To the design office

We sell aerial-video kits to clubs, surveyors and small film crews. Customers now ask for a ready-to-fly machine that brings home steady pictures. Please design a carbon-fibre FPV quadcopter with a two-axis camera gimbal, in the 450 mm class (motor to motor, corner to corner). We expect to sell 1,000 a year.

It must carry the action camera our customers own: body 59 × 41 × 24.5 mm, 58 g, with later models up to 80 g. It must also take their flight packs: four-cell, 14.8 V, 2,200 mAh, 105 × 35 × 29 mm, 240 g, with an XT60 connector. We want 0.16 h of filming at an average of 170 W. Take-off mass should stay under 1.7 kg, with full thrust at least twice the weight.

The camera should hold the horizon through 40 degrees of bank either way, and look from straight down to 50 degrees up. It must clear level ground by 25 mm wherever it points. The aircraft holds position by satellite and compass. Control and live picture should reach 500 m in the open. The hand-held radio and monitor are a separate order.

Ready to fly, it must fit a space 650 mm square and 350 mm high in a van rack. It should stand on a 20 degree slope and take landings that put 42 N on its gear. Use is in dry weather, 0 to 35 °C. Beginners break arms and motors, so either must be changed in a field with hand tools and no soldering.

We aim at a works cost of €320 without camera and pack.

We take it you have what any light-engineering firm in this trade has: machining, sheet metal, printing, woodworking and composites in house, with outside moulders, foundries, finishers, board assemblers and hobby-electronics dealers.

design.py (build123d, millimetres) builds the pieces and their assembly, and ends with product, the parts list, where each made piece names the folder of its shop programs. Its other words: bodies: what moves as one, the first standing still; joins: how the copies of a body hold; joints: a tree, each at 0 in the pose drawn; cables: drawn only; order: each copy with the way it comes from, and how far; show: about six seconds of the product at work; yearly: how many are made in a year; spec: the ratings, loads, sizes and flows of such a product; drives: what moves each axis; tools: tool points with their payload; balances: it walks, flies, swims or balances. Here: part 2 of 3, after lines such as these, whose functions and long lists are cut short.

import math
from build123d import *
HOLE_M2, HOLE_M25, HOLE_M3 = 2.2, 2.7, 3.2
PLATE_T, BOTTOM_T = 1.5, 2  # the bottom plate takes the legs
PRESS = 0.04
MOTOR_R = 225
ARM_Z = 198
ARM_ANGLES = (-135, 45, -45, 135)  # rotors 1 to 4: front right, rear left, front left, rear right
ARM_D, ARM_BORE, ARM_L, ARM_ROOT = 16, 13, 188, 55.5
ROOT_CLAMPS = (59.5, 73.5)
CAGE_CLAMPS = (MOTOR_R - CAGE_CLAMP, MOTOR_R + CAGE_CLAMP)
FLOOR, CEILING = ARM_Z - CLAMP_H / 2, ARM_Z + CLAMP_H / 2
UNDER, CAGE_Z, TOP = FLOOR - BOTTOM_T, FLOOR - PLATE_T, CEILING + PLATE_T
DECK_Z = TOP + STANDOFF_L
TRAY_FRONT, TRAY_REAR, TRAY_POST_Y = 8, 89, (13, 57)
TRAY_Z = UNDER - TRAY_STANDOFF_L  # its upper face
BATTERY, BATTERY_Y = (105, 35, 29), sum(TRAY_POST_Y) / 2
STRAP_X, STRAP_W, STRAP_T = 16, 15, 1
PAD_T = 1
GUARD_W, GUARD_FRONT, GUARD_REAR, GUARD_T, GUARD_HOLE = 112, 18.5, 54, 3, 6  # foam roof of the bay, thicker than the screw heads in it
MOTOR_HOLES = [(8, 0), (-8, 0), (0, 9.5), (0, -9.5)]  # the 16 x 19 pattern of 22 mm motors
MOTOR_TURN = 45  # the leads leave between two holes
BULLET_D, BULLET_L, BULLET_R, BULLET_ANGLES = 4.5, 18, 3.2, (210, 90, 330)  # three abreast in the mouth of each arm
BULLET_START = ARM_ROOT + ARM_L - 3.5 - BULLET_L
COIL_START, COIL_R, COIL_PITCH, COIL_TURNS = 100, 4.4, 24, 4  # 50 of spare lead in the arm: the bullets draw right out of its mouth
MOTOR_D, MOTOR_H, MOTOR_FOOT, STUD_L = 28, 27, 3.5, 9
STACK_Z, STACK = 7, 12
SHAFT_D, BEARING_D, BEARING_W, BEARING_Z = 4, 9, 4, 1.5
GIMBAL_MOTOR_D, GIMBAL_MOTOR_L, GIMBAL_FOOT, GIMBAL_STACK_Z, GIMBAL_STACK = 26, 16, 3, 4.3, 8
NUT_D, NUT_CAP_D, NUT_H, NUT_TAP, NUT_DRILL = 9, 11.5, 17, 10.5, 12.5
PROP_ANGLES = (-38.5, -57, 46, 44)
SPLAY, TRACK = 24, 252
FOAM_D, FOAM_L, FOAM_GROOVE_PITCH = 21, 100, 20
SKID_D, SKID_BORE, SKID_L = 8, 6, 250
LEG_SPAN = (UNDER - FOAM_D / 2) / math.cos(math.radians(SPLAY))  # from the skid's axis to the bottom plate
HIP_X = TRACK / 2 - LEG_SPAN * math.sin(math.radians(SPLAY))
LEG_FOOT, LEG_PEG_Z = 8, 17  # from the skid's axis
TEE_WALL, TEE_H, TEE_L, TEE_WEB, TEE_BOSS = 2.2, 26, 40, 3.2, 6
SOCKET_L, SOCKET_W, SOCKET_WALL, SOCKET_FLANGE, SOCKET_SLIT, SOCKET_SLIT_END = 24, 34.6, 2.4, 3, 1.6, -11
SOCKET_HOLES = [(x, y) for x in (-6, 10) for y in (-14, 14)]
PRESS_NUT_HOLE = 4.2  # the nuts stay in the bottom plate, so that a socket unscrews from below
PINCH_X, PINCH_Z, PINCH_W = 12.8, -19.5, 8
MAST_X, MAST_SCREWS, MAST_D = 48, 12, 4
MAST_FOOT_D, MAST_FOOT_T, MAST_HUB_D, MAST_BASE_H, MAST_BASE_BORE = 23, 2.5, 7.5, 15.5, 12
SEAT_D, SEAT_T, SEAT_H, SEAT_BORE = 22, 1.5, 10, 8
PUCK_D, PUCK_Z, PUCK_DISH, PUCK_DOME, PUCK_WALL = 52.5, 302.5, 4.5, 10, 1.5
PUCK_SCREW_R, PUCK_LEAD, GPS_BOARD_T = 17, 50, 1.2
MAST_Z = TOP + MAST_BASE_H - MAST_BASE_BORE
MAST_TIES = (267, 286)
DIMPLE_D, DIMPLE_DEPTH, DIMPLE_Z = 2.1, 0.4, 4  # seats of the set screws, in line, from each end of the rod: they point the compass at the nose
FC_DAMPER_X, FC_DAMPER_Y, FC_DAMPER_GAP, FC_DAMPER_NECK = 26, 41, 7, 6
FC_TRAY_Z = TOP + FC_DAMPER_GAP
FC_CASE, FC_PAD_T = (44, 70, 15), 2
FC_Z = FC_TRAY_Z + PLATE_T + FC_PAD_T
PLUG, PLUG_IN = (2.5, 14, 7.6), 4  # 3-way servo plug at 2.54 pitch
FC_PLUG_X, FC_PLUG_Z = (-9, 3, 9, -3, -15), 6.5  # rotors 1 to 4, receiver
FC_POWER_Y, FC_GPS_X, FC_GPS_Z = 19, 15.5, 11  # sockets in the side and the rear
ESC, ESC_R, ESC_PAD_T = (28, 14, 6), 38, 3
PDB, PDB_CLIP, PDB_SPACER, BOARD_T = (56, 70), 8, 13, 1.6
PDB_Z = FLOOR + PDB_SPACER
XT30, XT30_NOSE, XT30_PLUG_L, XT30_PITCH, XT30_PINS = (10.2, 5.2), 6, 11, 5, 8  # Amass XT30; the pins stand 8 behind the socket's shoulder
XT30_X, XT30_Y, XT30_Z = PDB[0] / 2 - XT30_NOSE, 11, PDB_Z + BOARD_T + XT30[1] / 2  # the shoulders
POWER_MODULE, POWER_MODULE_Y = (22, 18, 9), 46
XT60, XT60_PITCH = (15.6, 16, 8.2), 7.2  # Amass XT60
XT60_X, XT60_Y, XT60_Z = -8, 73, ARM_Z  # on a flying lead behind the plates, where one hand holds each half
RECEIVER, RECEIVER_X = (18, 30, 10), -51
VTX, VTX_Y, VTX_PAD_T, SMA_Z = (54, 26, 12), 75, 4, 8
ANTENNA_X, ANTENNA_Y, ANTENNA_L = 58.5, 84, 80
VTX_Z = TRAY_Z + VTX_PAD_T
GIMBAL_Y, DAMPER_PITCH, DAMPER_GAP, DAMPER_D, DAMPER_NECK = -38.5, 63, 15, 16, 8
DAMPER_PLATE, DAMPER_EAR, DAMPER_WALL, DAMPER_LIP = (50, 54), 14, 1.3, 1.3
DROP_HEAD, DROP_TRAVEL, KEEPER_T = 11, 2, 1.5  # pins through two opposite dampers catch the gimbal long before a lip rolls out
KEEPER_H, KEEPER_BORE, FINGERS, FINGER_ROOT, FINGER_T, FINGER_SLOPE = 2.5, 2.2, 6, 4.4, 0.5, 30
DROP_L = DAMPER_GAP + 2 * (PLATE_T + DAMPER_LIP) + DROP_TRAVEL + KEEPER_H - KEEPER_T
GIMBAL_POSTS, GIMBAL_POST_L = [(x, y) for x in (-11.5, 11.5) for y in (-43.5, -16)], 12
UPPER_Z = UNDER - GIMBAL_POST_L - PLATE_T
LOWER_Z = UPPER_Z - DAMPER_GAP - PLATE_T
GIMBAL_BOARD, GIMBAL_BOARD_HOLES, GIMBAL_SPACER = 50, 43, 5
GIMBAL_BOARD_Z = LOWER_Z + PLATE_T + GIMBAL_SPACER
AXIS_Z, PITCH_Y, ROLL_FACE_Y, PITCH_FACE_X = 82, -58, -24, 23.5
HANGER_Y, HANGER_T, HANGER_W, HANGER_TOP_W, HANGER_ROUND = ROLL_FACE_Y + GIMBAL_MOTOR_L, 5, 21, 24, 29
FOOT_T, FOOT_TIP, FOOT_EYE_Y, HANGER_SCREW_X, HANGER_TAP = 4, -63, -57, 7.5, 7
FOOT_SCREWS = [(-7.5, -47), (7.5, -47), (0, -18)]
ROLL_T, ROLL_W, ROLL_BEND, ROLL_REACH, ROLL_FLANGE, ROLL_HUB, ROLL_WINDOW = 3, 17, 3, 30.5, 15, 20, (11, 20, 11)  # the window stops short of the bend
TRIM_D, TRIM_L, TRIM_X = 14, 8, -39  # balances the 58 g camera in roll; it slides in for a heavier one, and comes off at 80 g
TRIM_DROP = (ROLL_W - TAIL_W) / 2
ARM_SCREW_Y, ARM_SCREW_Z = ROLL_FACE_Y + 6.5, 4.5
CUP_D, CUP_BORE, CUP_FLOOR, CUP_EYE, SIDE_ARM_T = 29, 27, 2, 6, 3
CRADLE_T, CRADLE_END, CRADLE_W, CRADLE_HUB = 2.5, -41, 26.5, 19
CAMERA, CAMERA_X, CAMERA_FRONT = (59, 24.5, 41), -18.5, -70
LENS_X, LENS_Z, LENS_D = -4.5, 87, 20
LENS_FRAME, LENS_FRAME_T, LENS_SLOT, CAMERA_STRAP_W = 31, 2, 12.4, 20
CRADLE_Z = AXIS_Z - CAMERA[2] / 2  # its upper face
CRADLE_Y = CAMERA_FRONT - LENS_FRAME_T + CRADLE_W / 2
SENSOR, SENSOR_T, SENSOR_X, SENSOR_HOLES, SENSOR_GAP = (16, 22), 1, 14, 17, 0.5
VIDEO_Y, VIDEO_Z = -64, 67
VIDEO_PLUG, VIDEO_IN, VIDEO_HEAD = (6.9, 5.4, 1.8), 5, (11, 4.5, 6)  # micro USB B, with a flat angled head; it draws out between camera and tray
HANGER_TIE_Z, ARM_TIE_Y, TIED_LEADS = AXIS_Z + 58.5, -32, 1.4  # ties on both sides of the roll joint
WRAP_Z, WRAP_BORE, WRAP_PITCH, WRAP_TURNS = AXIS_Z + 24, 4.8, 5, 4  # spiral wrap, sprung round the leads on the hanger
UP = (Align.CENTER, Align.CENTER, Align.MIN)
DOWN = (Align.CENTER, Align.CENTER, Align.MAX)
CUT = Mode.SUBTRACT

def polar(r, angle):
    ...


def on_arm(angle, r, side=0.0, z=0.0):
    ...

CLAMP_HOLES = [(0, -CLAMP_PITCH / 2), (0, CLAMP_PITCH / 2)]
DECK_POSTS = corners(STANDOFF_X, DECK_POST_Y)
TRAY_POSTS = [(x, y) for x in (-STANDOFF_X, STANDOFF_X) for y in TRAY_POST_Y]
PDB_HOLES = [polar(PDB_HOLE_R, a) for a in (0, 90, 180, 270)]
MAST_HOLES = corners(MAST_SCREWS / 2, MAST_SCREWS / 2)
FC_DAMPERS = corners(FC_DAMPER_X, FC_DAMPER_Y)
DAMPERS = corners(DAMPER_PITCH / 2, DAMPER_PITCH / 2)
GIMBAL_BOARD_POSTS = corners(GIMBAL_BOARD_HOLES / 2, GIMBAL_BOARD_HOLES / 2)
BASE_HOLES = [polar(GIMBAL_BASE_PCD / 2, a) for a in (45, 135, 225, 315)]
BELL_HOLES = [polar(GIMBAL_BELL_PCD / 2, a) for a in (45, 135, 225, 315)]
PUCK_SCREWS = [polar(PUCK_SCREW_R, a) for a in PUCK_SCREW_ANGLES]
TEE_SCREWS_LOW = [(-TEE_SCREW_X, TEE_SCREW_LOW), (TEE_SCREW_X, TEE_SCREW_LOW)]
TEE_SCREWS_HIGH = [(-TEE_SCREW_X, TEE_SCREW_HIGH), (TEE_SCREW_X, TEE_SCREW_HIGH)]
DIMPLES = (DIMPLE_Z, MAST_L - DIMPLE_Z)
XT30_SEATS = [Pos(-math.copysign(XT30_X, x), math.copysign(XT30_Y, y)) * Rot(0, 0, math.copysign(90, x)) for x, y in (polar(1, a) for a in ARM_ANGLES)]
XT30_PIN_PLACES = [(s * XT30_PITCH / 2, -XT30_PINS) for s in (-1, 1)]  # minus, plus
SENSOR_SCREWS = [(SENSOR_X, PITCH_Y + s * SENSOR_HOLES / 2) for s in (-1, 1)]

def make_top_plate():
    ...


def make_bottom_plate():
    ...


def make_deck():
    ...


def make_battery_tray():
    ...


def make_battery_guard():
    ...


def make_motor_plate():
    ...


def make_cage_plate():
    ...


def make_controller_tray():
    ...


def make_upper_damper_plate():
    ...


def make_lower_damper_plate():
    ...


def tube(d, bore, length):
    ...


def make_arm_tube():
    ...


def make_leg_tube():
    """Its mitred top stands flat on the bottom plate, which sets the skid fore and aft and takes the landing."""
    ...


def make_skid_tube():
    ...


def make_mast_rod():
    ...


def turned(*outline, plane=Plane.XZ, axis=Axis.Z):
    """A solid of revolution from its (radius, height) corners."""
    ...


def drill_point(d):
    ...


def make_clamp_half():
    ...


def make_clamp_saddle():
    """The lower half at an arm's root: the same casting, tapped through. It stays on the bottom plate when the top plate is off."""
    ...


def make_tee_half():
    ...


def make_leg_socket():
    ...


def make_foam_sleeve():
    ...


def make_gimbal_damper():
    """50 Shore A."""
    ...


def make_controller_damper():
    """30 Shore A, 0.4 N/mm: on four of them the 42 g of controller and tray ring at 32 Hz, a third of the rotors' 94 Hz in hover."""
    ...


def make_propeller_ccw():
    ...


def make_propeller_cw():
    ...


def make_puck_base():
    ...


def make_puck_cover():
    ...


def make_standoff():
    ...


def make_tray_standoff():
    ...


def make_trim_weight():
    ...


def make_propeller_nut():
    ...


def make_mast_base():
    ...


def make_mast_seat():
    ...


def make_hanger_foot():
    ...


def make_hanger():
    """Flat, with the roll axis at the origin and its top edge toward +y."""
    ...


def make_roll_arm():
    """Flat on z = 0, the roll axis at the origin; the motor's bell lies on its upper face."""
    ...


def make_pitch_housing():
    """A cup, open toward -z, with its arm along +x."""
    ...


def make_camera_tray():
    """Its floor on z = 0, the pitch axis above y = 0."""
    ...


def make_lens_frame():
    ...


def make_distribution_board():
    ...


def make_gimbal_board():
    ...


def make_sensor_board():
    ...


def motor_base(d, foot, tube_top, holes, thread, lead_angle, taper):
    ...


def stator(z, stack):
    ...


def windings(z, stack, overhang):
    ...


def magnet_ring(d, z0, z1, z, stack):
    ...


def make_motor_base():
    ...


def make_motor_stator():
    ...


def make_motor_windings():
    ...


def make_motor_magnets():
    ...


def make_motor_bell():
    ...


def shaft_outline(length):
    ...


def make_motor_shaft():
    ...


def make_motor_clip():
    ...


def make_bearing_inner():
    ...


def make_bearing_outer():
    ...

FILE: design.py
def make_gimbal_motor_base():
    return motor_base(GIMBAL_MOTOR_D, GIMBAL_FOOT, GIMBAL_STACK_Z + GIMBAL_STACK, BASE_HOLES, 2, 0, 0)


def make_gimbal_motor_stator():
    return stator(GIMBAL_STACK_Z, GIMBAL_STACK)


def make_gimbal_motor_windings():
    return windings(GIMBAL_STACK_Z, GIMBAL_STACK, 0.6)


def make_gimbal_motor_bell():
    top = GIMBAL_MOTOR_L - 2.8
    with BuildPart() as bell:
        add(magnet_ring(GIMBAL_MOTOR_D, GIMBAL_FOOT + 0.5, top, GIMBAL_STACK_Z, GIMBAL_STACK))
        add(turned(*shaft_outline(GIMBAL_STACK_Z + GIMBAL_STACK), (2.7, GIMBAL_STACK_Z + GIMBAL_STACK), (2.7, top), (GIMBAL_MOTOR_D / 2, top),
                   (GIMBAL_MOTOR_D / 2, GIMBAL_MOTOR_L - 0.8), (GIMBAL_MOTOR_D / 2 - 0.8, GIMBAL_MOTOR_L), (0, GIMBAL_MOTOR_L)))
        with Locations(*[(x, y, top) for x, y in BELL_HOLES]):
            Cylinder(2 / 2, GIMBAL_MOTOR_L, align=UP, mode=CUT)
    return bell.part


# ---------------------------------------------------------------- bought electronics
def block(x, y, z, radius=0.0):
    with BuildPart() as piece:
        Box(x, y, z, align=UP)
        if radius:
            fillet(piece.edges().filter_by(Axis.Z), radius)
    return piece.part


def make_esc_sleeve():
    with BuildPart() as sleeve:
        Box(*ESC, align=UP)
        fillet(sleeve.edges().filter_by(Axis.X), 1)
        with Locations((0, 0, 0.4)):
            Box(ESC[0], ESC[1] - 1.4, ESC[2] - 0.8, align=UP, mode=CUT)
    return sleeve.part


def make_esc_board():
    with BuildPart() as board:
        with Locations((0, 0, ESC[2] / 2)):
            Box(ESC[0], ESC[1] - 1.4, 1.6)
        with Locations((4, 0, 0.4)), GridLocations(6.5, 4, 2, 3):
            Box(5.5, 3.4, ESC[2] / 2, align=UP)  # six transistors
        with Locations((3, 0, ESC[2] / 2)):
            Box(5, 5, 1.8, align=UP)  # processor
        with Locations((-8, 0, ESC[2] / 2)), GridLocations(0, 4, 1, 3):
            Box(4.5, 3, ESC[2] / 2 - 0.4, align=UP)  # capacitors
    return board.part


FC_REAR_SOCKETS = [Pos(x, FC_CASE[1] / 2 - PLUG_IN, FC_PLUG_Z) for x in FC_PLUG_X]
FC_SMALL_SOCKETS = [Pos(FC_CASE[0] / 2 - PLUG_IN, FC_POWER_Y, FC_PLUG_Z) * Rot(0, 0, -90), Pos(FC_GPS_X, FC_CASE[1] / 2 - PLUG_IN, FC_GPS_Z)]
RECEIVER_SOCKETS = [Pos(RECEIVER[0] / 2 - 3, 0, RECEIVER[2] / 2) * Rot(0, 0, a) * Pos(0, RECEIVER[1] / 2 - PLUG_IN, 0) for a in (0, 180)]
SMALL_PLUG = (9.2, 6, 3.2)  # keyed 1.25 mm plug, 6 ways


def plug(size, less=0.0):
    """Its nose on y = 0, the lead toward +y; its upper corners are cut as a key. A socket is a little less."""
    w, l, h = size
    with BuildPart() as body:
        Box(w - less, l, h - less, align=(Align.CENTER, Align.MIN, Align.CENTER))
        chamfer(body.edges().filter_by(Axis.Y).group_by(Axis.Z)[-1], 0.6)
    return body.part


def make_servo_plug():
    return plug(PLUG)


def make_small_plug():
    return plug(SMALL_PLUG)


def make_video_plug():
    with BuildPart() as body:
        add(plug(VIDEO_PLUG))
        with BuildSketch(Plane.XZ.offset(-VIDEO_PLUG[1])):
            RectangleRounded(VIDEO_HEAD[0], VIDEO_HEAD[2], 1.5)
        extrude(amount=-VIDEO_HEAD[1])
    return body.part


def make_controller_case():
    w, l, h = FC_CASE
    with BuildPart() as case:
        add(block(w, l, h, 3))
        chamfer(case.edges().group_by(Axis.Z)[-1], 0.8)
        with Locations((0, -2, 1.2)):
            Box(w - 2 * PLUG_IN - 2, l - 2 * PLUG_IN - 4, h - 2.4, align=UP, mode=CUT)
        with Locations((0, -l / 2, h - 3.5)):
            Box(11, 10, 1.2, mode=CUT)  # card slot
        with Locations(*FC_REAR_SOCKETS):
            add(plug(PLUG, PRESS), mode=CUT)
        with Locations(*FC_SMALL_SOCKETS):
            add(plug(SMALL_PLUG, PRESS), mode=CUT)
    return case.part


def make_controller_board():
    w, l, _ = FC_CASE
    with BuildPart() as board:
        with Locations((0, -2, 3)):
            Box(w - 2 * PLUG_IN - 2, l - 2 * PLUG_IN - 4, 1.6, align=UP)
        for x, y, size in ((0, 12, (14, 14, 1.4)), (0, -4, (4, 4, 1)), (9, -14, (5, 3, 1.6)), (-9, -20, (7, 7, 1))):  # processor, gyroscope, barometer, memory
            with Locations((x, y, 4.6)):
                Box(*size, align=UP)
    return board.part


def make_receiver():
    with BuildPart() as case:
        add(block(*RECEIVER, 1.5))
        with Locations(*RECEIVER_SOCKETS):
            add(plug(PLUG, PRESS), mode=CUT)
    return case.part


def make_gps_module():
    with BuildPart() as module:
        Cylinder(PUCK_D / 2 - 5.2, GPS_BOARD_T, align=UP)
        with Locations((0, 0, GPS_BOARD_T)):
            Box(25, 25, 4, align=UP)  # patch antenna
        Box(12, 16, 1.6, align=DOWN)  # receiver and compass
        with Locations(*PUCK_SCREWS):
            Cylinder(1.2, GPS_BOARD_T, align=UP, mode=CUT)
    return module.part


def make_power_module():
    with BuildPart() as module:
        Box(*POWER_MODULE, align=UP)
        fillet(module.edges().filter_by(Axis.Y), 2)
    return module.part


def xt_section(w, h):
    with BuildSketch(Plane.XZ) as section:
        Rectangle(w, h)
        chamfer(section.vertices().group_by(Axis.X)[0], h * 0.3)
    return section.sketch


def make_xt60_plug():
    w, l, h = XT60
    with BuildPart() as body:
        extrude(xt_section(w, h), amount=-l)
        with Locations((0, l, 0)):
            add(extrude(xt_section(w - 2 - PRESS, h - 2 - PRESS), amount=l / 2, mode=Mode.PRIVATE), mode=CUT)
    return body.part


def make_xt60_socket():
    w, l, h = XT60
    with BuildPart() as body:
        extrude(xt_section(w, h), amount=-l / 2)
        extrude(xt_section(w - 2, h - 2), amount=l / 2)
    return body.part


def make_xt30_socket():
    """Angled, for a board: its shoulder on y = 0, its nose toward +y."""
    w, h = XT30
    with BuildPart() as body:
        extrude(xt_section(w, h), amount=XT30_PINS + 1.5)
        extrude(xt_section(w - 1.4, h - 1.4), amount=-XT30_NOSE)
        with Locations(*XT30_PIN_PLACES):
            Cylinder(1.8 / 2, h / 2 + BOARD_T + 1, align=DOWN)
    return body.part


def make_xt30_plug():
    w, h = XT30
    with BuildPart() as body:
        extrude(xt_section(w, h), amount=-XT30_PLUG_L)
        extrude(xt_section(w - 1.4 - PRESS, h - 1.4 - PRESS), amount=-XT30_NOSE, mode=CUT)
    return body.part


def make_battery():
    with BuildPart() as pack:
        Box(*BATTERY, align=UP)
        fillet(pack.edges(), 2)
    return pack.part


def band(width, length, height, t, radius):
    """A strap round a length x height section in the y-z plane."""
    with BuildPart() as strap:
        with BuildSketch(Plane.YZ):
            RectangleRounded(length + 2 * t, height + 2 * t, radius)
            Rectangle(length, height, mode=CUT)
        extrude(amount=width / 2, both=True)
    return strap.part


def make_battery_strap():
    return band(STRAP_W, BATTERY[1], BATTERY[2] + PAD_T + PLATE_T, STRAP_T, 1.5)


def cable_tie(length, height):
    """Round a length x height bundle in the y-z plane, its head below."""
    with BuildPart() as tie:
        add(band(2.5, length, height, 1, 1.5))
        with Locations((0, 0, -height / 2 - 1)):
            Box(4.7, 5, 3, align=DOWN)
    return tie.part


def make_transmitter_tie():
    return cable_tie(TRAY_REAR - VTX_Y + VTX[1] / 2, VTX[2] + VTX_PAD_T + PLATE_T)


def make_power_module_tie():
    return cable_tie(POWER_MODULE[1], POWER_MODULE[2] + PAD_T + BOTTOM_T)


def make_hanger_tie():
    return cable_tie(HANGER_TOP_W, HANGER_T + TIED_LEADS)


def make_side_arm_tie():
    return cable_tie(SIDE_ARM_T + TIED_LEADS, ROLL_W)


def make_bullet_connector():
    return tube(BULLET_D, 1.8, BULLET_L)


def make_mast_tie():
    with BuildPart() as tie:
        with BuildSketch():
            with Locations((0, 1.5)):
                SlotOverall(MAST_D + 5.2, MAST_D + 1.6, rotation=90)
                SlotOverall(MAST_D + 3.6, MAST_D, rotation=90, mode=CUT)
        extrude(amount=1.25, both=True)
        with Locations((-MAST_D / 2 - 1.8, 1.5)):
            Box(2.6, 3.6, 3.6)
    return tie.part


def make_lead_wrap():
    with BuildPart() as wrap:
        with BuildLine() as way:
            Helix(WRAP_PITCH, WRAP_TURNS * WRAP_PITCH, WRAP_BORE / 2)
        with BuildSketch(Plane.XZ):
            with Locations((WRAP_BORE / 2, 0)):
                Rectangle(0.7, WRAP_PITCH - 1, align=(Align.MIN, Align.MIN))
        sweep(path=way.line, is_frenet=True)
    return wrap.part


def make_anti_drop_pin():
    """Its head lies on a damper's upper lip and its shoulder plugs the neck; the shank hangs free through the lower one."""
    neck, end = DAMPER_NECK / 2 - DAMPER_WALL + 0.1, -DROP_L - KEEPER_T
    return turned((0, 1), (DROP_HEAD / 2 - 0.5, 1), (DROP_HEAD / 2, 0.5), (DROP_HEAD / 2, 0), (neck, 0), (neck, -3.5), (1.5, -5), (1.5, -DROP_L), (1.1, -DROP_L),
                  (1.1, end), (1.5, end), (0.8, end - 2), (0, end - 2))


def make_anti_drop_keeper():
    """A rim round a cone of thin fingers, which spring over the pin's barb and then stand on it."""
    tip, rim, under = KEEPER_BORE / 2, DROP_HEAD / 2, KEEPER_H - KEEPER_T
    rise = (FINGER_ROOT - tip) * math.tan(math.radians(FINGER_SLOPE))
    with BuildPart() as keeper:
        add(turned((tip, 0), (FINGER_ROOT, rise), (FINGER_ROOT, under), (rim, under), (rim, KEEPER_H), (FINGER_ROOT, KEEPER_H), (FINGER_ROOT, rise + FINGER_T), (tip, FINGER_T)))
        with PolarLocations(FINGER_ROOT / 2, FINGERS):
            Box(FINGER_ROOT, 0.5, KEEPER_H, align=UP, mode=CUT)
    return keeper.part


def make_video_transmitter():
    w, l, h = VTX
    with BuildPart() as unit:
        add(block(w, l, h, 1.5))
        with Locations((-16, 0, h)), GridLocations(3, 0, 5, 1):
            Box(1.4, l, 3, mode=CUT)  # cooling fins
        with Locations(Pos(w / 2, ANTENNA_Y - VTX_Y, SMA_Z) * Rot(0, 90, 0)):
            Cylinder(6.35 / 2, 11, align=UP)  # SMA, 1/4-36
    return unit.part


def make_antenna():
    reach = ANTENNA_X - VTX[0] / 2
    with BuildPart() as antenna:
        with Locations(Rot(0, 90, 0)):
            add(turned((0, 11), (6.35 / 2, 11), (6.35 / 2, 6), (4.6, 6), (4.6, 13), (3.9, 15), (3.6, reach), (0, reach)))
        with Locations((reach, 0, 0)):
            add(turned((0, 4.6), (3, 4.6), (4.1, 3.5), (4.1, -18), (3.3, 2 - ANTENNA_L), (2, -ANTENNA_L), (0, -ANTENNA_L)))
    return antenna.part


def make_camera():
    """The middle of its front face is the origin."""
    w, d, h = CAMERA
    with BuildPart() as camera:
        Box(w, d, h, align=(Align.CENTER, Align.MIN, Align.CENTER))
        fillet(camera.edges(), 1.2)
        with Locations(Pos(LENS_X - CAMERA_X, 0, LENS_Z - AXIS_Z) * Rot(90, 0, 0)):
            add(turned((0, 0), (LENS_D / 2, 0), (LENS_D / 2, 5), (LENS_D / 2 - 1, 6), (7.5, 6), (6.5, 4.5), (0, 4.5)))
        with Locations(Pos(-19, 0, 5) * Rot(90, 0, 0), Pos(-18, d / 2 + 1, h / 2)):
            Cylinder(4.6, 0.8, mode=CUT)
            Cylinder(3.8, 1.4)  # power and shutter buttons
        with Locations((-10.5, 5, h / 2)):
            Cylinder(1.3, 0.6)  # lamp
        with Locations(Pos(w / 2 - VIDEO_IN, VIDEO_Y - CAMERA_FRONT, VIDEO_Z - AXIS_Z) * Rot(0, 0, -90)):
            add(plug(VIDEO_PLUG, PRESS), mode=CUT)
    return camera.part


def make_camera_lens():
    with BuildPart() as lens:
        with BuildSketch(Plane.XZ):
            with BuildLine():
                Polyline((0, 6.3), (0, 4.5), (6.2, 4.5))
                TangentArc((0, 6.3), (6.2, 4.5), tangent=(1, 0))
            make_face()
        revolve(axis=Axis.Z)
    return lens.part


def make_camera_strap():
    """Round camera and tray, from one slot of the lens frame to the other."""
    height = CAMERA[2] + CRADLE_T
    lens = LENS_Z - (AXIS_Z - CRADLE_T / 2)
    with BuildPart() as strap:
        add(band(CAMERA_STRAP_W, CRADLE_W, height, STRAP_T, 1.5))
        with Locations((0, -CRADLE_W / 2, lens)):
            Box(CAMERA_STRAP_W, 2 * STRAP_T, 2 * LENS_SLOT - 0.6, mode=CUT)
            with Locations((0, 0, -LENS_SLOT - 0.3), (0, 0, LENS_SLOT + 0.3)):
                Box(CAMERA_STRAP_W, LENS_FRAME_T, STRAP_T, align=(Align.CENTER, Align.MIN, Align.CENTER))
    return strap.part


# ---------------------------------------------------------------- standard fasteners
def shank(d, length, top=0.0):
    return [(0, -length), (d * 0.38, -length), (d / 2, d * 0.12 - length), (d / 2, top)]


def hex_recess(d, top):
    with BuildPart() as recess:
        with BuildSketch(Plane.XY.offset(top)):
            RegularPolygon(d * 0.32, 6, major_radius=False)
        extrude(amount=-d * 0.35)
    return recess.part


def button_screw(d, length):
    """ISO 7380"""
    head, high = {2.5: (4.7, 1.4), 3: (5.7, 1.65)}[d]
    with BuildPart() as screw:
        with BuildSketch(Plane.XZ):
            with BuildLine():
                Polyline((head * 0.22, high), (0, high), *shank(d, length), (head / 2, 0), (head / 2, high * 0.15))
                RadiusArc((head * 0.22, high), (head / 2, high * 0.15), head * 0.55)
            make_face()
        revolve(axis=Axis.Z)
        add(hex_recess(d, high), mode=CUT)
    return screw.part


def flanged_screw(d, length):
    """ISO 7380-2"""
    with BuildPart() as screw:
        add(button_screw(d, length))
        Cylinder(1.15 * d, 0.5, align=UP)
    return screw.part


def cap_screw(d, length):
    """ISO 4762"""
    with BuildPart() as screw:
        add(turned(*shank(d, length), (0.9 * d, 0), (0.9 * d, 0.9 * d), (0.82 * d, d), (0, d)))
        add(hex_recess(d, d), mode=CUT)
    return screw.part


def set_screw(d, length):
    """ISO 4026"""
    with BuildPart() as screw:
        add(turned(*shank(d, length), (0, 0)))
        add(hex_recess(0.7 * d, 0), mode=CUT)
    return screw.part


def pan_screw(d, length, head, high):
    """ISO 7045, and the tapping screw"""
    with BuildPart() as screw:
        add(turned(*shank(d, length), (head / 2, 0), (head / 2, high * 0.5), (head * 0.3, high), (0, high)))
        with Locations((0, 0, high)), PolarLocations(0, 2, angular_range=180):
            Box(d, d / 4, high, mode=CUT)
    return screw.part


def sunk_screw(d, length):
    """ISO 10642"""
    with BuildPart() as screw:
        add(turned(*shank(d, length, -0.62 * d), (1.12 * d, 0), (0, 0)))
        add(hex_recess(d, 0), mode=CUT)
    return screw.part


def hexagon(flats, length, bore):
    with BuildPart() as piece:
        with BuildSketch():
            RegularPolygon(flats / 2, 6, major_radius=False)
            Circle(bore / 2, mode=CUT)
        extrude(amount=length)
    return piece.part


def make_lock_nut():
    """M2.5 with a nylon insert, 3.5 high as sold; each screw stands two pitches or more out of it."""
    with BuildPart() as nut:
        add(hexagon(5, 2.3, 2.5))
        add(turned((1.25, 2.3), (2.4, 2.3), (2.4, 3.1), (2, 3.5), (1.25, 3.5)))
    return nut.part


def make_press_nut():
    r = (PRESS_NUT_HOLE + PRESS) / 2
    return turned((1.25, -1.5), (r - 0.2, -1.5), (r, -1.3), (r, 0), (2.8, 0), (2.8, 1.5), (1.25, 1.5))


# ---------------------------------------------------------------- places
FLIP = Rot(180, 0, 0)
ARMS = [Rot(0, 0, a) for a in ARM_ANGLES]
CAGES = [arm * Pos(MOTOR_R, 0, 0) for arm in ARMS]
MOTORS = [cage * Pos(0, 0, TOP) * Rot(0, 0, MOTOR_TURN) for cage in CAGES]
PROPS = [Pos(*polar(MOTOR_R, a), TOP + MOTOR_H) * Rot(0, 0, b) for a, b in zip(ARM_ANGLES, PROP_ANGLES)]
ROOT_SEATS, CAGE_SEATS = ([arm * Pos(r, 0, ARM_Z) for arm in ARMS for r in radii] for radii in (ROOT_CLAMPS, CAGE_CLAMPS))
ROOT_SCREWS, CAGE_SCREWS = ([seat * Pos(*hole) for seat in seats for hole in CLAMP_HOLES] for seats in (ROOT_SEATS, CAGE_SEATS))
SIDES = [Rot(0, 0, a) for a in (0, 180)]
LEGS = [side * Pos(TRACK / 2, 0, FOAM_D / 2) * Rot(0, -SPLAY, 0) for side in SIDES]  # on the skid's axis, z up the leg
TEES = [leg * Plane.YZ.location for leg in LEGS]  # z outboard
SOCKETS = [leg * Pos(0, 0, LEG_SPAN) for leg in LEGS]
SOCKET_SCREWS = [side * Pos(HIP_X + x, y, 0) for side in SIDES for x, y in SOCKET_HOLES]
PINCHES = [socket * Pos(PINCH_X, 0, PINCH_Z) * Rot(90, 0, 90) for socket in SOCKETS]
PINCH_FACE = PINCH_W / 2 + 0.02
MAST = Pos(MAST_X, 0, 0)
PUCK = MAST * Pos(0, 0, PUCK_Z)
FC = Pos(0, 0, FC_Z)
RX = Pos(RECEIVER_X, 0, CEILING - PAD_T - RECEIVER[2])
GIMBAL = Pos(0, GIMBAL_Y, 0)
ROLL_MOTOR = Plane((0, HANGER_Y, AXIS_Z), x_dir=(0, 0, 1), z_dir=(0, -1, 0)).location
PITCH_MOTOR = Plane((PITCH_FACE_X + GIMBAL_MOTOR_L, PITCH_Y, AXIS_Z), x_dir=(0, 0, 1), z_dir=(-1, 0, 0)).location
GIMBAL_MOTORS = [ROLL_MOTOR, PITCH_MOTOR]
CAMERA_AT = Pos(CAMERA_X, CAMERA_FRONT, AXIS_Z)
LENS = Pos(LENS_X, CAMERA_FRONT, LENS_Z) * Rot(90, 0, 0)
SENSOR_Z = CRADLE_Z - CRADLE_T - SENSOR_GAP  # the board hangs from here, parts down
XT30S = [Pos(0, 0, XT30_Z) * seat for seat in XT30_SEATS]
XT60_AT = Pos(XT60_X, XT60_Y, XT60_Z) * Rot(0, 0, -90)
MODULE_Z = FLOOR + PAD_T + POWER_MODULE[2] / 2
SET_SCREW_X = MAST_D / 2 - DIMPLE_DEPTH - drill_point(DIMPLE_D - 1.5) + 3  # the edge of its point bears in the dimple's cone
DROP_PINS = [GIMBAL * Pos(x, y, UPPER_Z + PLATE_T + DAMPER_LIP) for x, y in DAMPERS[1::2]]
TRIM = Pos(TRIM_X, ROLL_FACE_Y, AXIS_Z - TRIM_DROP)
WRAP_Y = HANGER_Y + HANGER_T + WRAP_BORE / 2 + 1.2


def at(points, z):
    return [Pos(x, y, z) for x, y in points]


if __name__ == "__main__":
    clamp, saddle, tee, nut, prop_nut = make_clamp_half(), make_clamp_saddle(), make_tee_half(), make_lock_nut(), make_propeller_nut()
    deck_post, tray_post, press_nut, xt30_socket, xt30_plug = make_standoff(), make_tray_standoff(), make_press_nut(), make_xt30_socket(), make_xt30_plug()
    drop_pin, keeper = make_anti_drop_pin(), make_anti_drop_keeper()
    motor_plate, cage_plate, arm_tube, leg_tube, skid_tube = make_motor_plate(), make_cage_plate(), make_arm_tube(), make_leg_tube(), make_skid_tube()
    socket, foam, ccw, cw = make_leg_socket(), make_foam_sleeve(), make_propeller_ccw(), make_propeller_cw()
    ball, small_ball = make_gimbal_damper(), make_controller_damper()
    base, core, coils, magnets, bell = make_motor_base(), make_motor_stator(), make_motor_windings(), make_motor_magnets(), make_motor_bell()
    shaft, clip, inner, outer = make_motor_shaft(), make_motor_clip(), make_bearing_inner(), make_bearing_outer()
    g_base, g_core, g_coils, g_bell = make_gimbal_motor_base(), make_gimbal_motor_stator(), make_gimbal_motor_windings(), make_gimbal_motor_bell()
    esc_sleeve, esc_board, esc_pad, servo_plug, small_plug = make_esc_sleeve(), make_esc_board(), block(20, 12, ESC_PAD_T), make_servo_plug(), make_small_plug()
    strap, mast_tie, fc_pad, bullet = make_battery_strap(), make_mast_tie(), block(36, 14, FC_PAD_T), make_bullet_connector()
    m25 = {length: button_screw(2.5, length) for length in (6, 10, 12, 14, 16, 18, 30)}
    cap = {length: cap_screw(2.5, length) for length in (6, 10)}
    m3 = {length: button_screw(3, length) for length in (5, 6, 8, 10)}
    m2 = {length: pan_screw(2, length, 4, 1.6) for length in (4, 5, 8)}
    sunk, tapping, flanged, grub = sunk_screw(2, 5), pan_screw(2.2, 9.5, 4.2, 1.8), flanged_screw(2.5, 8), set_screw(2, 3)
    brass_post, pdb_post, board_post, washer = hexagon(5.5, GIMBAL_POST_L, 3), hexagon(5.5, PDB_SPACER, 3), tube(5, HOLE_M25, GIMBAL_SPACER), tube(4, HOLE_M2, SENSOR_GAP)
    bearings = [Pos(0, 0, z) for z in (BEARING_Z, STACK_Z + STACK - BEARING_W)]
    g_bearings = [Pos(0, 0, z) for z in (BEARING_Z, GIMBAL_STACK_Z + GIMBAL_STACK - BEARING_W)]

    assembly = Compound(children=[
        Pos(0, 0, UNDER) * make_bottom_plate(),  # Bottom plate-1
        Pos(0, 0, CEILING) * make_top_plate(),  # Top plate-1
        Pos(0, 0, DECK_Z) * make_deck(),  # Deck-1
        Pos(0, 0, TRAY_Z - PLATE_T) * make_battery_tray(),  # Battery tray-1
        *[place * deck_post for place in at(DECK_POSTS, TOP)],  # Standoff
        *[place * tray_post for place in at(TRAY_POSTS, TRAY_Z)],  # Tray standoff
        *[place * m3[6] for place in at(DECK_POSTS, DECK_Z + PLATE_T) + at(TRAY_POSTS, FLOOR)],  # Standoff screw
        *[place * FLIP * m3[6] for place in at(DECK_POSTS, CEILING) + at(TRAY_POSTS, TRAY_Z - PLATE_T)],  # Standoff screw
        *[arm * Pos(ARM_ROOT, 0, ARM_Z) * Rot(0, 90, 0) * arm_tube for arm in ARMS],  # Arm tube
        *[place * clamp for place in ROOT_SEATS + CAGE_SEATS],  # Clamp half
        *[place * FLIP * clamp for place in CAGE_SEATS],  # Clamp half
        *[place * FLIP * saddle for place in ROOT_SEATS],  # Clamp saddle
        *[place * Pos(0, 0, TOP - ARM_Z) * m25[16] for place in ROOT_SCREWS],  # Root screw
        *[place * Pos(0, 0, UNDER - ARM_Z) * FLIP * cap[6] for place in ROOT_SCREWS],  # Saddle screw
        *[place * Pos(0, 0, TOP - ARM_Z) * m25[30] for place in CAGE_SCREWS],  # Clamp screw
        *[place * Pos(0, 0, CAGE_Z - ARM_Z) * FLIP * nut for place in CAGE_SCREWS],  # Clamp nut
        *[cage * Pos(0, 0, CEILING) * motor_plate for cage in CAGES],  # Motor plate
        *[cage * Pos(0, 0, CAGE_Z) * cage_plate for cage in CAGES],  # Cage plate
        *[motor * base for motor in MOTORS[:2]],  # Motor base
        *[motor * core for motor in MOTORS[:2]],  # Motor stator
        *[motor * coils for motor in MOTORS[:2]],  # Motor windings
        *[motor * magnets for motor in MOTORS[:2]],  # Motor magnet ring
        *[motor * bell for motor in MOTORS[:2]],  # Motor bell
        *[motor * shaft for motor in MOTORS[:2]],  # Motor shaft
        *[motor * clip for motor in MOTORS[:2]],  # Motor circlip
        *[motor * place * inner for motor in MOTORS[:2] for place in bearings],  # Motor bearing inner ring
        *[motor * place * outer for motor in MOTORS[:2] for place in bearings],  # Motor bearing outer ring
        *[motor * base for motor in MOTORS[2:]],  # CW motor base
        *[motor * core for motor in MOTORS[2:]],  # CW motor stator
        *[motor * coils for motor in MOTORS[2:]],  # CW motor windings
        *[motor * magnets for motor in MOTORS[2:]],  # CW motor magnet ring
        *[motor * bell for motor in MOTORS[2:]],  # CW motor bell
        *[motor * shaft for motor in MOTORS[2:]],  # CW motor shaft
        *[motor * clip for motor in MOTORS[2:]],  # CW motor circlip
        *[motor * place * inner for motor in MOTORS[2:] for place in bearings],  # CW motor bearing inner ring
        *[motor * place * outer for motor in MOTORS[2:] for place in bearings],  # CW motor bearing outer ring
        *[motor * place * FLIP * m3[5] for motor in MOTORS for place in at(MOTOR_HOLES, -PLATE_T)],  # Motor screw
        *[arm * Pos(BULLET_START, 0, ARM_Z) * Pos(0, *polar(BULLET_R, a)) * Rot(0, 90, 0) * bullet for arm in ARMS for a in BULLET_ANGLES],  # Bullet connector
        *[place * ccw for place in PROPS[:2]],  # Propeller CCW
        *[place * cw for place in PROPS[2:]],  # Propeller CW
        *[place * prop_nut for place in PROPS[:2]],  # Right hand propeller nut
        *[place * prop_nut for place in PROPS[2:]],  # Left hand propeller nut
        *[place * socket for place in SOCKETS],  # Leg socket
        *[place * Pos(0, 0, UNDER - SOCKET_FLANGE) * FLIP * flanged for place in SOCKET_SCREWS],  # Socket screw
        *[place * Pos(0, 0, FLOOR) * press_nut for place in SOCKET_SCREWS],  # Socket nut
        *[place * Pos(0, 0, PINCH_FACE) * m25[14] for place in PINCHES],  # Pinch screw
        *[place * Pos(0, 0, -PINCH_FACE) * FLIP * nut for place in PINCHES],  # Pinch nut
        *[leg * Pos(0, 0, LEG_FOOT) * leg_tube for leg in LEGS],  # Leg tube
        *[leg * Rot(90, 0, 0) * Pos(0, 0, -SKID_L / 2) * skid_tube for leg in LEGS],  # Skid tube
        *[leg * Rot(a, 0, 0) * Pos(0, 0, SKID_L / 2 - FOAM_L) * foam for leg in LEGS for a in (90, -90)],  # Foam sleeve
        *[place * Rot(0, a, 0) * tee for place in TEES for a in (0, 180)],  # Tee half
        *[t * place * m25[18] for t in TEES for place in at(TEE_SCREWS_HIGH, TEE_BOSS)],  # Long tee screw
        *[t * place * m25[12] for t in TEES for place in at(TEE_SCREWS_LOW, TEE_WEB)],  # Short tee screw
        *[t * place * FLIP * nut for t in TEES for place in at(TEE_SCREWS_HIGH, -TEE_BOSS) + at(TEE_SCREWS_LOW, -TEE_WEB)],  # Tee nut
        MAST * Pos(0, 0, TOP) * make_mast_base(),  # Mast base-1
        *[MAST * place * cap[10] for place in at(MAST_HOLES, TOP + MAST_FOOT_T)],  # Mast screw
        *[MAST * place * FLIP * nut for place in at(MAST_HOLES, CEILING)],  # Mast nut
        MAST * Pos(0, 0, MAST_Z) * make_mast_rod(),  # Mast rod-1
        PUCK * Pos(0, 0, -SEAT_H) * make_mast_seat(),  # Mast seat-1
        *[MAST * Pos(SET_SCREW_X, 0, MAST_Z + z) * Rot(0, 90, 0) * grub for z in DIMPLES],  # Mast set screw
        *[MAST * Pos(0, 0, z) * mast_tie for z in MAST_TIES],  # Mast tie
        PUCK * make_puck_base(),  # Puck base-1
        PUCK * Pos(0, 0, PUCK_DISH) * make_puck_cover(),  # Puck cover-1
        PUCK * Pos(0, 0, PUCK_DISH - GPS_BOARD_T) * make_gps_module(),  # GPS module-1
        *[PUCK * place * FLIP * tapping for place in at(PUCK_SCREWS, 2)],  # Puck screw
        *[place * small_ball for place in at(FC_DAMPERS, TOP + FC_DAMPER_GAP / 2)],  # Controller damper
        Pos(0, 0, FC_TRAY_Z) * make_controller_tray(),  # Controller tray-1
        *[Pos(0, y, FC_Z - FC_PAD_T) * fc_pad for y in (-24, 24)],  # Controller pad
        FC * make_controller_case(),  # Flight controller case-1
        FC * make_controller_board(),  # Flight controller board-1
        RX * make_receiver(),  # Receiver-1
        RX * Pos(0, 0, RECEIVER[2]) * block(16, 26, PAD_T),  # Receiver pad-1
        *[place * servo_plug for place in [FC * s for s in FC_REAR_SOCKETS] + [RX * s for s in RECEIVER_SOCKETS]],  # Servo plug
        *[FC * place * small_plug for place in FC_SMALL_SOCKETS],  # Small plug
        Pos(CAMERA_X + CAMERA[0] / 2 - VIDEO_IN, VIDEO_Y, VIDEO_Z) * Rot(0, 0, -90) * make_video_plug(),  # Video plug-1
        *[arm * Pos(ESC_R, 0, FLOOR) * esc_pad for arm in ARMS],  # Speed controller pad
        *[arm * Pos(ESC_R, 0, FLOOR + ESC_PAD_T) * esc_sleeve for arm in ARMS],  # Speed controller sleeve
        *[arm * Pos(ESC_R, 0, FLOOR + ESC_PAD_T) * esc_board for arm in ARMS],  # Speed controller board
        Pos(0, 0, PDB_Z) * make_distribution_board(),  # Distribution board-1
        *[place * xt30_socket for place in XT30S],  # XT30 socket
        *[place * xt30_plug for place in XT30S],  # XT30 plug
        *[place * pdb_post for place in at(PDB_HOLES, FLOOR)],  # Board standoff
        *[place * m3[8] for place in at(PDB_HOLES, PDB_Z + BOARD_T) + [p * FLIP for p in at(PDB_HOLES, UNDER)]],  # Board screw
        Pos(0, POWER_MODULE_Y, FLOOR) * block(*POWER_MODULE[:2], PAD_T),  # Power module pad-1
        Pos(0, POWER_MODULE_Y, FLOOR + PAD_T) * make_power_module(),  # Power module-1
        Pos(0, POWER_MODULE_Y, (UNDER + FLOOR + PAD_T + POWER_MODULE[2]) / 2) * FLIP * make_power_module_tie(),  # Power module tie-1
        XT60_AT * make_xt60_plug(),  # XT60 plug-1
        XT60_AT * Pos(0, XT60[1]) * make_xt60_socket(),  # XT60 socket-1
        Pos(0, 0, UNDER - GUARD_T) * make_battery_guard(),  # Battery guard-1
        Pos(0, BATTERY_Y, TRAY_Z) * block(50, 30, PAD_T),  # Battery pad-1
        Pos(0, BATTERY_Y, TRAY_Z + PAD_T) * make_battery(),  # Battery-1
        *[Pos(x, BATTERY_Y, TRAY_Z + (BATTERY[2] + PAD_T - PLATE_T) / 2) * strap for x in (-STRAP_X, STRAP_X)],  # Battery strap
        Pos(0, VTX_Y, TRAY_Z) * block(46, 22, VTX_PAD_T),  # Transmitter pad-1
        Pos(0, VTX_Y, VTX_Z) * make_video_transmitter(),  # Video transmitter-1
        Pos(0, (VTX_Y - VTX[1] / 2 + TRAY_REAR) / 2, (VTX_Z + VTX[2] + TRAY_Z - PLATE_T) / 2) * make_transmitter_tie(),  # Transmitter tie-1
        Pos(VTX[0] / 2, ANTENNA_Y, VTX_Z + SMA_Z) * make_antenna(),  # Antenna-1
        *[place * brass_post for place in at(GIMBAL_POSTS, UNDER - GIMBAL_POST_L)],  # Gimbal standoff
        *[place * m3[6] for place in at(GIMBAL_POSTS, FLOOR) + [p * FLIP for p in at(GIMBAL_POSTS, UPPER_Z)]],  # Gimbal standoff screw
        GIMBAL * Pos(0, 0, UPPER_Z) * make_upper_damper_plate(),  # Upper damper plate-1
        GIMBAL * Pos(0, 0, LOWER_Z) * make_lower_damper_plate(),  # Lower damper plate-1
        *[GIMBAL * place * ball for place in at(DAMPERS, UPPER_Z - DAMPER_GAP / 2)],  # Gimbal damper
        *[place * drop_pin for place in DROP_PINS],  # Anti-drop pin
        *[place * Pos(0, 0, -DROP_L - KEEPER_T) * keeper for place in DROP_PINS],  # Anti-drop keeper
        GIMBAL * Pos(0, 0, GIMBAL_BOARD_Z) * make_gimbal_board(),  # Gimbal board-1
        *[GIMBAL * place * board_post for place in at(GIMBAL_BOARD_POSTS, LOWER_Z + PLATE_T)],  # Gimbal board spacer
        *[GIMBAL * place * m25[14] for place in at(GIMBAL_BOARD_POSTS, GIMBAL_BOARD_Z + BOARD_T)],  # Gimbal board screw
        *[GIMBAL * place * FLIP * nut for place in at(GIMBAL_BOARD_POSTS, LOWER_Z)],  # Gimbal board nut
        Pos(0, 0, LOWER_Z - FOOT_T) * make_hanger_foot(),  # Hanger foot-1
        *[place * m3[5] for place in at(FOOT_SCREWS, LOWER_Z + PLATE_T)],  # Foot screw
        Pos(0, HANGER_Y + HANGER_T, AXIS_Z) * Rot(90, 0, 0) * make_hanger(),  # Hanger-1
        *[Pos(x, HANGER_Y + HANGER_T / 2, LOWER_Z) * m25[10] for x in (-HANGER_SCREW_X, HANGER_SCREW_X)],  # Hanger screw
        Plane((0, HANGER_Y + (HANGER_T + TIED_LEADS) / 2, HANGER_TIE_Z), x_dir=(0, 0, 1), z_dir=(0, 1, 0)).location * make_hanger_tie(),  # Hanger tie-1
        Pos(0, WRAP_Y, WRAP_Z) * make_lead_wrap(),  # Lead wrap-1
        *[motor * g_base for motor in GIMBAL_MOTORS],  # Gimbal motor base
        *[motor * g_core for motor in GIMBAL_MOTORS],  # Gimbal motor stator
        *[motor * g_coils for motor in GIMBAL_MOTORS],  # Gimbal motor windings
        *[motor * g_bell for motor in GIMBAL_MOTORS],  # Gimbal motor bell
        *[motor * clip for motor in GIMBAL_MOTORS],  # Gimbal motor circlip
        *[motor * place * inner for motor in GIMBAL_MOTORS for place in g_bearings],  # Gimbal bearing inner ring
        *[motor * place * outer for motor in GIMBAL_MOTORS for place in g_bearings],  # Gimbal bearing outer ring
        *[ROLL_MOTOR * place * FLIP * m2[8] for place in at(BASE_HOLES, -HANGER_T)],  # Roll motor screw
        Pos(0, ROLL_FACE_Y - ROLL_T, AXIS_Z) * Rot(-90, 0, 0) * make_roll_arm(),  # Roll arm-1
        TRIM * Rot(-90, 0, 0) * make_trim_weight(),  # Trim weight-1
        TRIM * Rot(90, 0, 0) * Pos(0, 0, ROLL_T) * m3[10],  # Trim screw-1
        *[ROLL_MOTOR * place * m2[5] for place in at(BELL_HOLES, GIMBAL_MOTOR_L + ROLL_T)],  # Bell screw
        Plane((ROLL_REACH, PITCH_Y, AXIS_Z), x_dir=(0, 1, 0), z_dir=(1, 0, 0)).location * make_pitch_housing(),  # Pitch housing-1
        *[Pos(ROLL_REACH + SIDE_ARM_T, ARM_SCREW_Y, AXIS_Z + z) * Rot(0, 90, 0) * m25[6] for z in (-ARM_SCREW_Z, ARM_SCREW_Z)],  # Roll arm screw
        Pos(ROLL_REACH + (SIDE_ARM_T + TIED_LEADS) / 2, ARM_TIE_Y, AXIS_Z) * Rot(0, 0, 90) * FLIP * make_side_arm_tie(),  # Side arm tie-1
        *[PITCH_MOTOR * place * FLIP * sunk for place in at(BASE_HOLES, -CUP_FLOOR)],  # Pitch motor screw
        Pos(0, PITCH_Y, CRADLE_Z - CRADLE_T) * make_camera_tray(),  # Camera tray-1
        *[PITCH_MOTOR * place * m2[5] for place in at(BELL_HOLES, GIMBAL_MOTOR_L + CRADLE_T)],  # Bell screw
        Pos(SENSOR_X, PITCH_Y, SENSOR_Z) * Rot(0, 180, 0) * make_sensor_board(),  # Sensor board-1
        *[place * washer for place in at(SENSOR_SCREWS, SENSOR_Z)],  # Sensor washer
        *[place * FLIP * m2[4] for place in at(SENSOR_SCREWS, SENSOR_Z - SENSOR_T)],  # Sensor screw
        CAMERA_AT * make_camera(),  # Camera-1
        LENS * make_camera_lens(),  # Camera lens-1
        LENS * make_lens_frame(),  # Lens frame-1
        Pos(LENS_X, CRADLE_Y, AXIS_Z - CRADLE_T / 2) * make_camera_strap(),  # Camera strap-1
    ])


# ---------------------------------------------------------------- product
ABOVE, BELOW, X, Y = [0, 0, 1], [0, 0, -1], [1, 0, 0], [0, 1, 0]
RED = "#c8281e rubber"


def copies(name, *numbers):
    """copies("Nut", 4) is Nut-1 to Nut-4; copies("Nut", 5, 8) is Nut-5 to Nut-8."""
    first, last = (1, *numbers)[-2:]
    return [f"{name}-{k}" for k in range(first, last + 1)]


def share(name, k, each):
    """The copies that belong to arm, leg or motor k, counted from 0."""
    return copies(name, k * each + 1, (k + 1) * each)


def made(folder, material, finish, **more):
    return {"folder": folder, "material": material, "finish": finish, **more}


def bought(name, material, finish, grams, **more):
    return {"bought": name, "material": material, "finish": finish, "grams": grams, **more}


def standard(name, finish="blackened steel"):
    return {"bought": name, "finish": finish}


def female(d, pitch, points, z0, z1):
    return [{"male": False, "d": d, "pitch": pitch, "from": [x, y, z0], "to": [x, y, z1]} for x, y in points]


def set_screw_thread(z):
    return [{"male": False, "d": 2, "pitch": 0.4, "from": [MAST_HUB_D / 2, 0, z], "to": [MAST_D / 2, 0, z]}]


def curve(d, finish, through):
    """A cable through (body, point, heading)."""
    return {"d": d, "finish": finish, "through": [[body, [round(v, 2) for v in p], [round(v, 3) for v in Vector(*way).normalized()]] for body, p, way in through]}


def lead(d, finish, *way):
    """A cable on the frame, along straight runs with round bends."""
    points = [Vector(p) for p in way]
    runs = [b - a for a, b in zip(points, points[1:])]
    through = [("frame", points[0], runs[0])]
    for k in range(1, len(points) - 1):
        before, after = runs[k - 1].normalized(), runs[k].normalized()
        half = math.radians(before.get_angle(after)) / 2
        room = min(runs[k - 1].length / (1 if k == 1 else 2), runs[k].length / (1 if k == len(points) - 2 else 2))
        cut = min(max(3.4 * d * math.tan(half), 3), room)
        through += [("frame", points[k] - before * cut, before), ("frame", points[k] + after * cut, after)]
    through.append(("frame", points[-1], runs[-1]))
    kept = [t for k, t in enumerate(through) if k == 0 or (t[1] - through[k - 1][1]).length > 0.5]
    return curve(d, finish, kept)


def joined(cable, *stretches):
    return curve(cable["d"], cable["finish"], cable["through"] + [point for stretch in stretches for point in stretch])


def phase_lead(angle, side, phase, colour):
    """From the speed controller through the coil and the bullet, and up through the nose of the motor plate."""
    low, outer, nose = FLOOR + ESC_PAD_T + ESC[2] / 2, ESC_R + ESC[0] / 2, MOTOR_R + 22.7
    (y, z), out = polar(BULLET_R, phase), on_arm(angle, 1)
    coil = []
    for quarter in range(4 * COIL_TURNS + 1):
        (u, v), (du, dv) = polar(COIL_R, phase + 90 * quarter), polar(2 * math.pi * COIL_R, phase + 90 * quarter + 90)
        coil.append(("frame", on_arm(angle, COIL_START + quarter * COIL_PITCH / 4, u, ARM_Z + v), on_arm(angle, COIL_PITCH, du, dv)))
    end = lead(1.8, colour, *[on_arm(angle, *point) for point in ((BULLET_START, y, ARM_Z + z), (nose, y, ARM_Z + z), (nose, side, TOP + 2.1), (MOTOR_R + 9, side, TOP + 2.1))])
    return curve(1.8, colour, [("frame", on_arm(angle, outer, side, low), out), ("frame", on_arm(angle, ROOT_CLAMPS[1], y, ARM_Z + z), out), *coil, *end["through"]])


def supply_lead(k, side, colour):
    """Under the board to the far side, where it turns up into its XT30 plug. The two pairs that cross do so at two heights."""
    angle, (sx, sy) = ARM_ANGLES[k], (math.copysign(1, v) for v in polar(1, ARM_ANGLES[k]))
    wide = side * sx * sy  # 1 for the lead that lies further from the middle
    start, y, low = on_arm(angle, ESC_R - ESC[0] / 2, 2 * side, FLOOR + ESC_PAD_T + ESC[2] / 2), sy * (6.7 + 1.4 * wide), FLOOR + 3
    cross, end = low + 5.5 * (sx > 0), (XT30S[k] * Pos(side * XT30_PITCH / 2, XT30_PLUG_L)).position
    return curve(2.3, colour, [("frame", start, on_arm(angle, -1)), ("frame", (sx * (3.5 - 1.4 * wide), y, cross), (-sx, 0, 0)), ("frame", (-sx * 10, y, cross), (-sx, 0, 0)),
                               ("frame", (end.X, y, low), (-sx, 0, 0)), ("frame", (end.X - sx * (end.Z - low) / 2, (y + end.Y) / 2, (low + end.Z) / 2), (0, sy * 0.5, 1)),
                               ("frame", end, (sx, 0, 0))])


def arm_leads(k):
    angle = ARM_ANGLES[k]
    phases = [phase_lead(angle, *wire) for wire in zip((-2.1, 0, 2.1), BULLET_ANGLES, (RED, "yellow rubber", "black rubber"))]
    sx, sy = (math.copysign(1, v) for v in polar(1, angle))
    x, y, z = sx * 30.3, sy * 23.5, TOP + 2 + (sy > 0) * 2
    signal = lead(1.3, "white rubber", (x, y, FLOOR + ESC_PAD_T + ESC[2]), (x, y, z), (FC_PLUG_X[k], 32, z), *rear_plug(k, z))
    return [*phases, supply_lead(k, 1, RED), supply_lead(k, -1, "black rubber"), signal]


def rear_plug(k, z):
    x, y, high = FC_PLUG_X[k], FC_CASE[1] / 2 - PLUG_IN + PLUG[1], FC_Z + FC_PLUG_Z
    return [(x, y + 7, z), (x, y + 7, high), (x, y, high)]


def battery_lead(side, colour):
    x, y, z = BATTERY[0] / 2 - 8 + side * 2.2, XT60_Y + side * XT60_PITCH / 2, TRAY_Z + PAD_T + BATTERY[2] - 6
    return lead(3.4, colour, (x, BATTERY_Y + BATTERY[1] / 2, z), (x, y, z), (x, y, XT60_Z), (XT60_X + 1.5 * XT60[1], y, XT60_Z))


def flying_lead(side, colour):
    """From the power module round to the XT60 plug."""
    x, near, far = -POWER_MODULE[0] / 2, POWER_MODULE_Y - 2 - side * XT60_PITCH / 2, XT60_Y + side * XT60_PITCH / 2
    return curve(3.4, colour, [("frame", (x, near, MODULE_Z), back(X)), ("frame", (x - (far - near) / 2, (near + far) / 2, XT60_Z - 2), (0, 1, 0.15)),
                               ("frame", (x, far, XT60_Z), X), ("frame", (XT60_X, far, XT60_Z), X)])


RX_PLUG_X, RX_PLUG_Y, RX_PLUG_Z = RECEIVER_X + RECEIVER[0] / 2 - 3, RECEIVER[1] / 2 - PLUG_IN + PLUG[1], CEILING - PAD_T - RECEIVER[2] / 2
PDB_PLUG_Z, GIMBAL_PLUG_Z = PDB_Z + BOARD_T + 2, GIMBAL_BOARD_Z + BOARD_T + 2
GIMBAL_EDGE, GIMBAL_REAR = GIMBAL_BOARD / 2, GIMBAL_Y + GIMBAL_BOARD / 2
GIMBAL_SUPPLY_Y, GIMBAL_TILT_Y, GIMBAL_PLUG_X = 5, -5, (-11.2, -1, 10.4)  # on the gimbal board; roll, pitch, sensor
SIDE_PLUG_X, GPS_PLUG_Y = (size / 2 - PLUG_IN + SMALL_PLUG[1] for size in FC_CASE[:2])
BEHIND, ON_HANGER, ON_SIDE_ARM = HANGER_Y + HANGER_T + 4, HANGER_Y + HANGER_T + TIED_LEADS / 2, ROLL_REACH + SIDE_ARM_T + TIED_LEADS / 2
SENSOR_PLUG_Z = SENSOR_Z - SENSOR_T - 1.5


def down_the_hanger(k, x, z):
    return [(GIMBAL_PLUG_X[k], GIMBAL_REAR, GIMBAL_PLUG_Z), (GIMBAL_PLUG_X[k], BEHIND + 2, GIMBAL_PLUG_Z), *through_the_tie(x, z)]


def through_the_tie(x, z):
    return [(x, ON_HANGER, HANGER_TIE_Z + 5.5), (x, ON_HANGER, HANGER_TIE_Z - 3), (x, WRAP_Y, HANGER_TIE_Z - 10), (x, WRAP_Y, z)]


def past_roll(rise, x):
    """The slack bight behind the roll motor, and on along the outside of the roll arm."""
    z = AXIS_Z + rise
    return [("frame", (x + 5, BEHIND + 5, z), (1, 0.3, -0.5)), ("roll link", (ROLL_REACH - 4, HANGER_Y + 2, z), (1, -0.5, 0)), ("roll link", (ON_SIDE_ARM + 2, ROLL_FACE_Y + 6, z), back(Y)),
            *[("roll link", (ON_SIDE_ARM, ARM_TIE_Y + y, z), back(Y)) for y in (2, -1.5)]]


def round_pitch(rise):
    """The slack loop outside the pitch motor. It passes the axis, and returns under the front of the cup, which keeps it off the side arm with the camera straight down."""
    x, z = PITCH_FACE_X + GIMBAL_MOTOR_L + CUP_FLOOR, AXIS_Z + rise
    return [("roll link", (x, PITCH_Y + 17, z + 1), (0.9, -1, 0.1)), ("roll link", (x + 7 - rise / 2, PITCH_Y, z), (0, -1, -0.8)),
            ("camera link", (x, PITCH_Y - 13, z - 15), (-1, -0.4, -0.7)), ("camera link", (ROLL_REACH, PITCH_Y - 15.5, z - 20), (-1, 0, -0.3))]


def round_puck(r, angle):
    return (PUCK * Pos(*polar(r, angle), PUCK_DISH)).position


MOTOR_KINDS = {  # rotors 1 and 2, rotors 3 and 4: running tightens each propeller
    "Motor": "brushless outrunner motor 2212, 920 KV, 16.8 V 15 A, CCW, M6 right-hand stud",
    "CW motor": "brushless outrunner motor 2212, 920 KV, 16.8 V 15 A, CW, M6 left-hand stud"}
GIMBAL_MOTOR = "brushless gimbal motor 2208, 80 KV, 12 V 0.5 A"
SPEED_CONTROLLER = "brushless speed controller 30 A, 16.8 V, opto, with current sensor, limit set to 15 A"
CONTROLLER = "flight controller 5 V 1 W, with gyroscopes, accelerometers and barometer"
ACTION_CAMERA = "action camera 1080p with its own cell, 59 x 41 x 30"
TAPE = "double-sided foam tape"
BLACK_CARBON, BLACK_NYLON, BLACK_ALLOY = "#2a2a2c plastic", "#1c1c1e plastic", "#1e1e20 paint"
ROTORS = [f"rotor {k + 1}" for k in range(4)]
THRUST, LANDING = 8.5, 42  # N from each propeller; N on the legs in a landing at 3 g
M6_NUT = [{"male": False, "d": 6, "pitch": 1, "from": [0, 0, 0], "to": [0, 0, NUT_TAP]}]


def motor_pieces(kind):
    name, hand = MOTOR_KINDS[kind], {"left": True} if kind == "CW motor" else {}
    return {
        f"{kind} base": bought(name, "aluminium", "black anodised", 5.4, threads=female(3, 0.5, MOTOR_HOLES, 0, MOTOR_FOOT)),
        f"{kind} stator": bought(name, "electrical steel", "steel", 14),
        f"{kind} windings": bought(name, "copper", "copper", 9),
        f"{kind} magnet ring": bought(name, "steel with 14 neodymium magnets", "blackened steel", 18),
        f"{kind} bell": bought(name, "aluminium", "black anodised", 2.9),
        f"{kind} shaft": bought(name, "steel", "steel", 4.6, threads=[{"male": True, "d": 6, "pitch": 1, "from": [0, 0, MOTOR_H], "to": [0, 0, MOTOR_H + STUD_L], **hand}]),
        f"{kind} circlip": bought(name, "steel", "steel", 0.15),
        f"{kind} bearing inner ring": bought(name, "steel", "steel", 0.35),
        f"{kind} bearing outer ring": bought(name, "steel", "steel", 0.65),
    }


def of_motor(k, part, each=1):
    return share(f"{list(MOTOR_KINDS)[k // 2]} {part}", k % 2, each)


def motor_fixed(k):
    return [name for part in ("base", "stator", "windings") for name in of_motor(k, part)] + of_motor(k, "bearing outer ring", 2)


def motor_turning(k):
    return [name for part in ("bell", "magnet ring", "shaft", "circlip") for name in of_motor(k, part)] + of_motor(k, "bearing inner ring", 2)


def gimbal_fixed(k):
    return [f"Gimbal motor {part}-{k + 1}" for part in ("base", "stator", "windings")] + share("Gimbal bearing outer ring", k, 2)


def gimbal_turning(k):
    return [f"Gimbal motor {part}-{k + 1}" for part in ("bell", "circlip")] + share("Gimbal bearing inner ring", k, 2)


PROPELLERS = [*copies("Propeller CCW", 2), *copies("Propeller CW", 2)]
PROP_NUTS = [*copies("Right hand propeller nut", 2), *copies("Left hand propeller nut", 2)]


def put(names, way=None, travel=30, **more):
    return {"put": [names] if isinstance(names, str) else names, **({"from": [round(v, 4) for v in way], "travel": travel} if way else {}), **more}


def back(way):
    return [-v for v in way]
